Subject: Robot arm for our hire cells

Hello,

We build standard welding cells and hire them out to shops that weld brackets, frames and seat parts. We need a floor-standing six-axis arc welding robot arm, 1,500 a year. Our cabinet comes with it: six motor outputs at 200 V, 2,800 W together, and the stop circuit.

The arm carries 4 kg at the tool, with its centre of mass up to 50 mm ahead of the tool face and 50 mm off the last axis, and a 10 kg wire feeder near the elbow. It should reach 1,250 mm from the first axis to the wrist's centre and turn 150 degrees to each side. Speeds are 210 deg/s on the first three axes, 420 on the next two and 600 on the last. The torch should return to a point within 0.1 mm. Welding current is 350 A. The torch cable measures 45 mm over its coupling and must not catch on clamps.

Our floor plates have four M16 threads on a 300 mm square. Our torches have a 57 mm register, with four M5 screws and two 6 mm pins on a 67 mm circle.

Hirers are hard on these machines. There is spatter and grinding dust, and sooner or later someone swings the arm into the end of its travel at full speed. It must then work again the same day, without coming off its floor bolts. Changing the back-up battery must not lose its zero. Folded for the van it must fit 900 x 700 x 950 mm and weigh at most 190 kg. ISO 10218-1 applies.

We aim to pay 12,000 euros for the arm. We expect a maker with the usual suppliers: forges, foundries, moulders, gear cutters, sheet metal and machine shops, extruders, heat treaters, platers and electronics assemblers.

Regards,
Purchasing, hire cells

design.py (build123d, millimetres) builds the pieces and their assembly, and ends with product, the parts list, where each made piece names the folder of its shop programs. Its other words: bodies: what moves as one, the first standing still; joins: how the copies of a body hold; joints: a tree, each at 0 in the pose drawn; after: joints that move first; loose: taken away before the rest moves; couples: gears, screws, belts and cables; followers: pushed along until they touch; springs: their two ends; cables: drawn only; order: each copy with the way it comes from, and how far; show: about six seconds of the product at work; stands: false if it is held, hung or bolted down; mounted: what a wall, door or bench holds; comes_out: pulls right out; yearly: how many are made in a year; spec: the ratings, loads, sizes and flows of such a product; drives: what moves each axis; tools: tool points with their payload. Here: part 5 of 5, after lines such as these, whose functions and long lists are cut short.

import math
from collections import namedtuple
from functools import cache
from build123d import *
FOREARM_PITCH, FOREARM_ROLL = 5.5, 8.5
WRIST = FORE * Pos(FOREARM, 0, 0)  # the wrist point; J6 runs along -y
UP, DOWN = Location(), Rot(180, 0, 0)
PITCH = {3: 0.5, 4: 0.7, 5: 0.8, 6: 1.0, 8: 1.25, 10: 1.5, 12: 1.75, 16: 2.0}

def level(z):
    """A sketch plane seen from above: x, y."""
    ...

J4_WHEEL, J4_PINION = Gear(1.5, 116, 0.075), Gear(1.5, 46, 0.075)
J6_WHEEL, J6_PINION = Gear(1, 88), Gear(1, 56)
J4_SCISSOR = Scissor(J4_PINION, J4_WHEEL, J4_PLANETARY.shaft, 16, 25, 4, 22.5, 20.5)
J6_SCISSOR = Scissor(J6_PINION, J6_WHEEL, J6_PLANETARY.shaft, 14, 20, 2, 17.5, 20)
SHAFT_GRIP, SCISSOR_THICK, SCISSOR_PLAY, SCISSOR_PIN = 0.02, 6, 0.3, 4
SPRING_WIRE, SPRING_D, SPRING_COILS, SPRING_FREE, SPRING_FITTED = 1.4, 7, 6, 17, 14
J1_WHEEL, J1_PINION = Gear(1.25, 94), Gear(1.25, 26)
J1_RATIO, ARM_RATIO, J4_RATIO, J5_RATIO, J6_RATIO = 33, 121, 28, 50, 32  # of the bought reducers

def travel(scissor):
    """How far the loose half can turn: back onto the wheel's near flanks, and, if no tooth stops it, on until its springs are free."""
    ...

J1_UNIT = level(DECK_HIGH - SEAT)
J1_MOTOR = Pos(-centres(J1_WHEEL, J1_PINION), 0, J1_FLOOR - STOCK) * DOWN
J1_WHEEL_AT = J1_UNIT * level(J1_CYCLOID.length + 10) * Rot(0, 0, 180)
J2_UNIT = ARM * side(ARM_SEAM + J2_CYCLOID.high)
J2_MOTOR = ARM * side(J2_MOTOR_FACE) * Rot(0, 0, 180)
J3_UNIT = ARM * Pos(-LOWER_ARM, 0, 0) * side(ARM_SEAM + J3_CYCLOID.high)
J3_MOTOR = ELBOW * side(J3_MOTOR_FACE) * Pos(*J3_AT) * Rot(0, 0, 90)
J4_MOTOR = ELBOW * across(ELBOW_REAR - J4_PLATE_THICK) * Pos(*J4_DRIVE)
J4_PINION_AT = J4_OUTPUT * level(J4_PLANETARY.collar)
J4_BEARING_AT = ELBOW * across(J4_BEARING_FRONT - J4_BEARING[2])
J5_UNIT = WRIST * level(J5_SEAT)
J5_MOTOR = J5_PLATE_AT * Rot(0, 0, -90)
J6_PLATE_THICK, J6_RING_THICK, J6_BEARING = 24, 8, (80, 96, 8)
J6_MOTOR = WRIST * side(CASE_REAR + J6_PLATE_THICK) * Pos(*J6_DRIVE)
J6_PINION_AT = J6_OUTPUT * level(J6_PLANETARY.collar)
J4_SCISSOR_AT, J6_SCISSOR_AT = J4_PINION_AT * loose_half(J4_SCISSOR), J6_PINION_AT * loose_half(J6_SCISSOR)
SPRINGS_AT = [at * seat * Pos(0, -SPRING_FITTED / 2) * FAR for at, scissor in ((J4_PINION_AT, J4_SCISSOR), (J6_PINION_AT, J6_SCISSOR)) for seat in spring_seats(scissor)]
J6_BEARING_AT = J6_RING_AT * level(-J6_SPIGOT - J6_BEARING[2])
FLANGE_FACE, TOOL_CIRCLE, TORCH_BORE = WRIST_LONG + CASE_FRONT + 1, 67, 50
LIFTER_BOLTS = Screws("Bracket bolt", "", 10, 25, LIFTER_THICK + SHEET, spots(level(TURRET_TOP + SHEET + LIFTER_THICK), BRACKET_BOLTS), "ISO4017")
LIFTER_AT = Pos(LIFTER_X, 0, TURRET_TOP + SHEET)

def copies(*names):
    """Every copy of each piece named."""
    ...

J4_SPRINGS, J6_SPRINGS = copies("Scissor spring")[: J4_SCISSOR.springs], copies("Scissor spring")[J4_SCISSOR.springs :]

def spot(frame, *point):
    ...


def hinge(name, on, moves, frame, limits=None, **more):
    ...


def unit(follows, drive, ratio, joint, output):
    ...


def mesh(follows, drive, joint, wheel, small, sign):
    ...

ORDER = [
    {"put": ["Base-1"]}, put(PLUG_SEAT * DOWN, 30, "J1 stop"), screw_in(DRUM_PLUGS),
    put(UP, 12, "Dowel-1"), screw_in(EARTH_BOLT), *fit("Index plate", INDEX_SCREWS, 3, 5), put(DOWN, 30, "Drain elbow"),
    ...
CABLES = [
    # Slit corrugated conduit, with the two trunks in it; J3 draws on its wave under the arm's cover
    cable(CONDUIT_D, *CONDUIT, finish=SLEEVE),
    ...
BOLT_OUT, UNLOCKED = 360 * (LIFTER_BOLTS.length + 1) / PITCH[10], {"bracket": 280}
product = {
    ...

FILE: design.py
    # With the elbow folded, the wrist would meet the turret or the arm before the end of J2's or J4's range; the controller keeps it out of those poses.
    "joints": [
        hinge("J1", "base", "turret", J1_UNIT * level(35), [-170, 170]),
        hinge("J2", "turret", "lower arm", J2_UNIT * level(30) * DOWN, [0, 245], after=UNLOCKED),
        hinge("J3", "lower arm", "elbow", J3_UNIT * level(26), [0, 175]),
        hinge("J4", "elbow", "forearm", J4_BEARING_AT * level(11), [-155 + 90 - FOREARM_ROLL, 155 + 90 - FOREARM_ROLL]),
        hinge("J5", "forearm", "wrist", J5_UNIT * level(-10), [-45, 225]),
        hinge("J6", "wrist", "flange", J6_BEARING_AT * level(J6_BEARING[2] / 2), [-205, 205]),
        hinge("J1 gear", "turret", "J1 gear", J1_WHEEL_AT), hinge("J1 rotor", "turret", "J1 rotor", J1_MOTOR),
        hinge("J2 rotor", "turret", "J2 rotor", J2_MOTOR * DOWN), hinge("J3 rotor", "elbow", "J3 rotor", J3_MOTOR),
        hinge("J4 pinion", "elbow", "J4 pinion", J4_PINION_AT), hinge("J4 rotor", "elbow", "J4 rotor", J4_MOTOR),
        hinge("J5 input", "forearm", "J5 input", J5_UNIT * level(20)), hinge("J5 rotor", "forearm", "J5 rotor", J5_MOTOR),
        hinge("J6 pinion", "wrist", "J6 pinion", J6_PINION_AT), hinge("J6 rotor", "wrist", "J6 rotor", J6_MOTOR),
        hinge("J4 scissor", "J4 pinion", "J4 scissor", J4_SCISSOR_AT * level(SCISSOR_THICK / 2), travel(J4_SCISSOR)),
        hinge("J6 scissor", "J6 pinion", "J6 scissor", J6_SCISSOR_AT * level(SCISSOR_THICK / 2), travel(J6_SCISSOR)),
        *({"name": bolt, "type": "screw", "on": "turret", "moves": bolt, "at": spot(at, 0, 0, 0), "axis": [0, 0, 1], "pitch": PITCH[10], "range": [0, BOLT_OUT], "comes_out": True}
          for bolt, at in zip(("near bolt", "far bolt"), LIFTER_BOLTS.places)),
        {"name": "bracket", "type": "slide", "on": "turret", "moves": "bracket", "at": spot(LIFTER_AT, -20, 0, 0), "axis": [0, 1, 0], "range": [0, UNLOCKED["bracket"]], "loose": True, "after": {"near bolt": BOLT_OUT, "far bolt": BOLT_OUT}},
    ],
    "couples": [
        unit("J1 gear", "J1", J1_RATIO, "J1", "carrier"), mesh("J1 rotor", "J1 gear", "J1", J1_WHEEL, J1_PINION, 1),
        unit("J2 rotor", "J2", ARM_RATIO, "J2", "case"), unit("J3 rotor", "J3", ARM_RATIO, "J3", "carrier"),
        mesh("J4 pinion", "J4", "J4", J4_WHEEL, J4_PINION, -1), unit("J4 rotor", "J4 pinion", J4_RATIO, "J4", "output"),
        unit("J5 input", "J5", -J5_RATIO, "J5", "output"), {"follows": "J5 rotor", "drive": "J5 input", "between": ["Motor pulley-1", "Wrist pulley-1"], "belt": "Belt-1"},
        mesh("J6 pinion", "J6", "J6", J6_WHEEL, J6_PINION, -1), unit("J6 rotor", "J6 pinion", J6_RATIO, "J6", "output"),
    ],
    "followers": [{"joint": f"{joint} scissor", "between": copies(f"{joint} scissor", f"{joint} gear"), "toward": 1} for joint in ("J4", "J6")],
    "springs": [{"copy": name, "from": [f"{joint} pinion", spot(at, 0, 0, 0)], "to": [f"{joint} scissor", spot(at, 0, 0, SPRING_FITTED)]}
                for name, at in zip(copies("Scissor spring"), SPRINGS_AT) for joint in ["J4" if name in J4_SPRINGS else "J6"]],
    # Rated: the motor's rated torque (2.4, 5.7, 2.6, 0.48, 0.32, 0.16 N m) x the ratio x 0.75; peak: three times that, or what the reducer bears.
    # Stretched level, with 4 kg at the tool and a 10 kg feeder on the elbow, J2 holds 500 N m. At 210 degrees a second the J2 and J3 motors turn 4235 rpm, and their back EMF is 166 and 136 V.
    "drives": [{"joint": joint, "by": copies(f"{joint} stator", f"{joint} rotor"), "rated": rated, "peak": peak, "speed": speed, "brake": True}
               for joint, rated, peak, speed in (("J1", 214, 640, 210), ("J2", 517, 1200, 210), ("J3", 236, 610, 210), ("J4", 25, 75, 420), ("J5", 19.5, 44, 420), ("J6", 6, 18, 600))],
    "tools": [{"on": "Tool flange-1", "at": spot(WRIST, 0, -258, 0), "payload_kg": 4}],  # where 4 kg make the wrist's rated moment of 10.1 N m
    "cables": CABLES,
    "order": ORDER,
    "show": [{"move": {"near bolt": BOLT_OUT, "far bolt": BOLT_OUT}, "seconds": 0.2}, {"move": UNLOCKED, "seconds": 0.3},
             {"move": {"J2": 75, "J3": 70, "J4": 81.5, "J5": 10}, "seconds": 1.5},
             {"move": {"J1": -35, "J2": 118, "J3": 100, "J4": 60, "J5": 25, "J6": -110}, "seconds": 1.2},
             {"move": {"J1": 35, "J2": 124, "J3": 110, "J4": 105, "J5": 20, "J6": 110}, "seconds": 2.2, "steady": True},
             {"move": {"J1": 0, "J2": 85, "J3": 85, "J4": 81.5, "J5": 60, "J6": 0}, "seconds": 1.2}],
    "stands": False,
    "mounted": copies("Base"),
    "spec": {"grams": 154200 + 3200, "volts": 200, "watts": 2800, "mates": [["Tool flange-1", f"PCD {TOOL_CIRCLE}"]]},
}
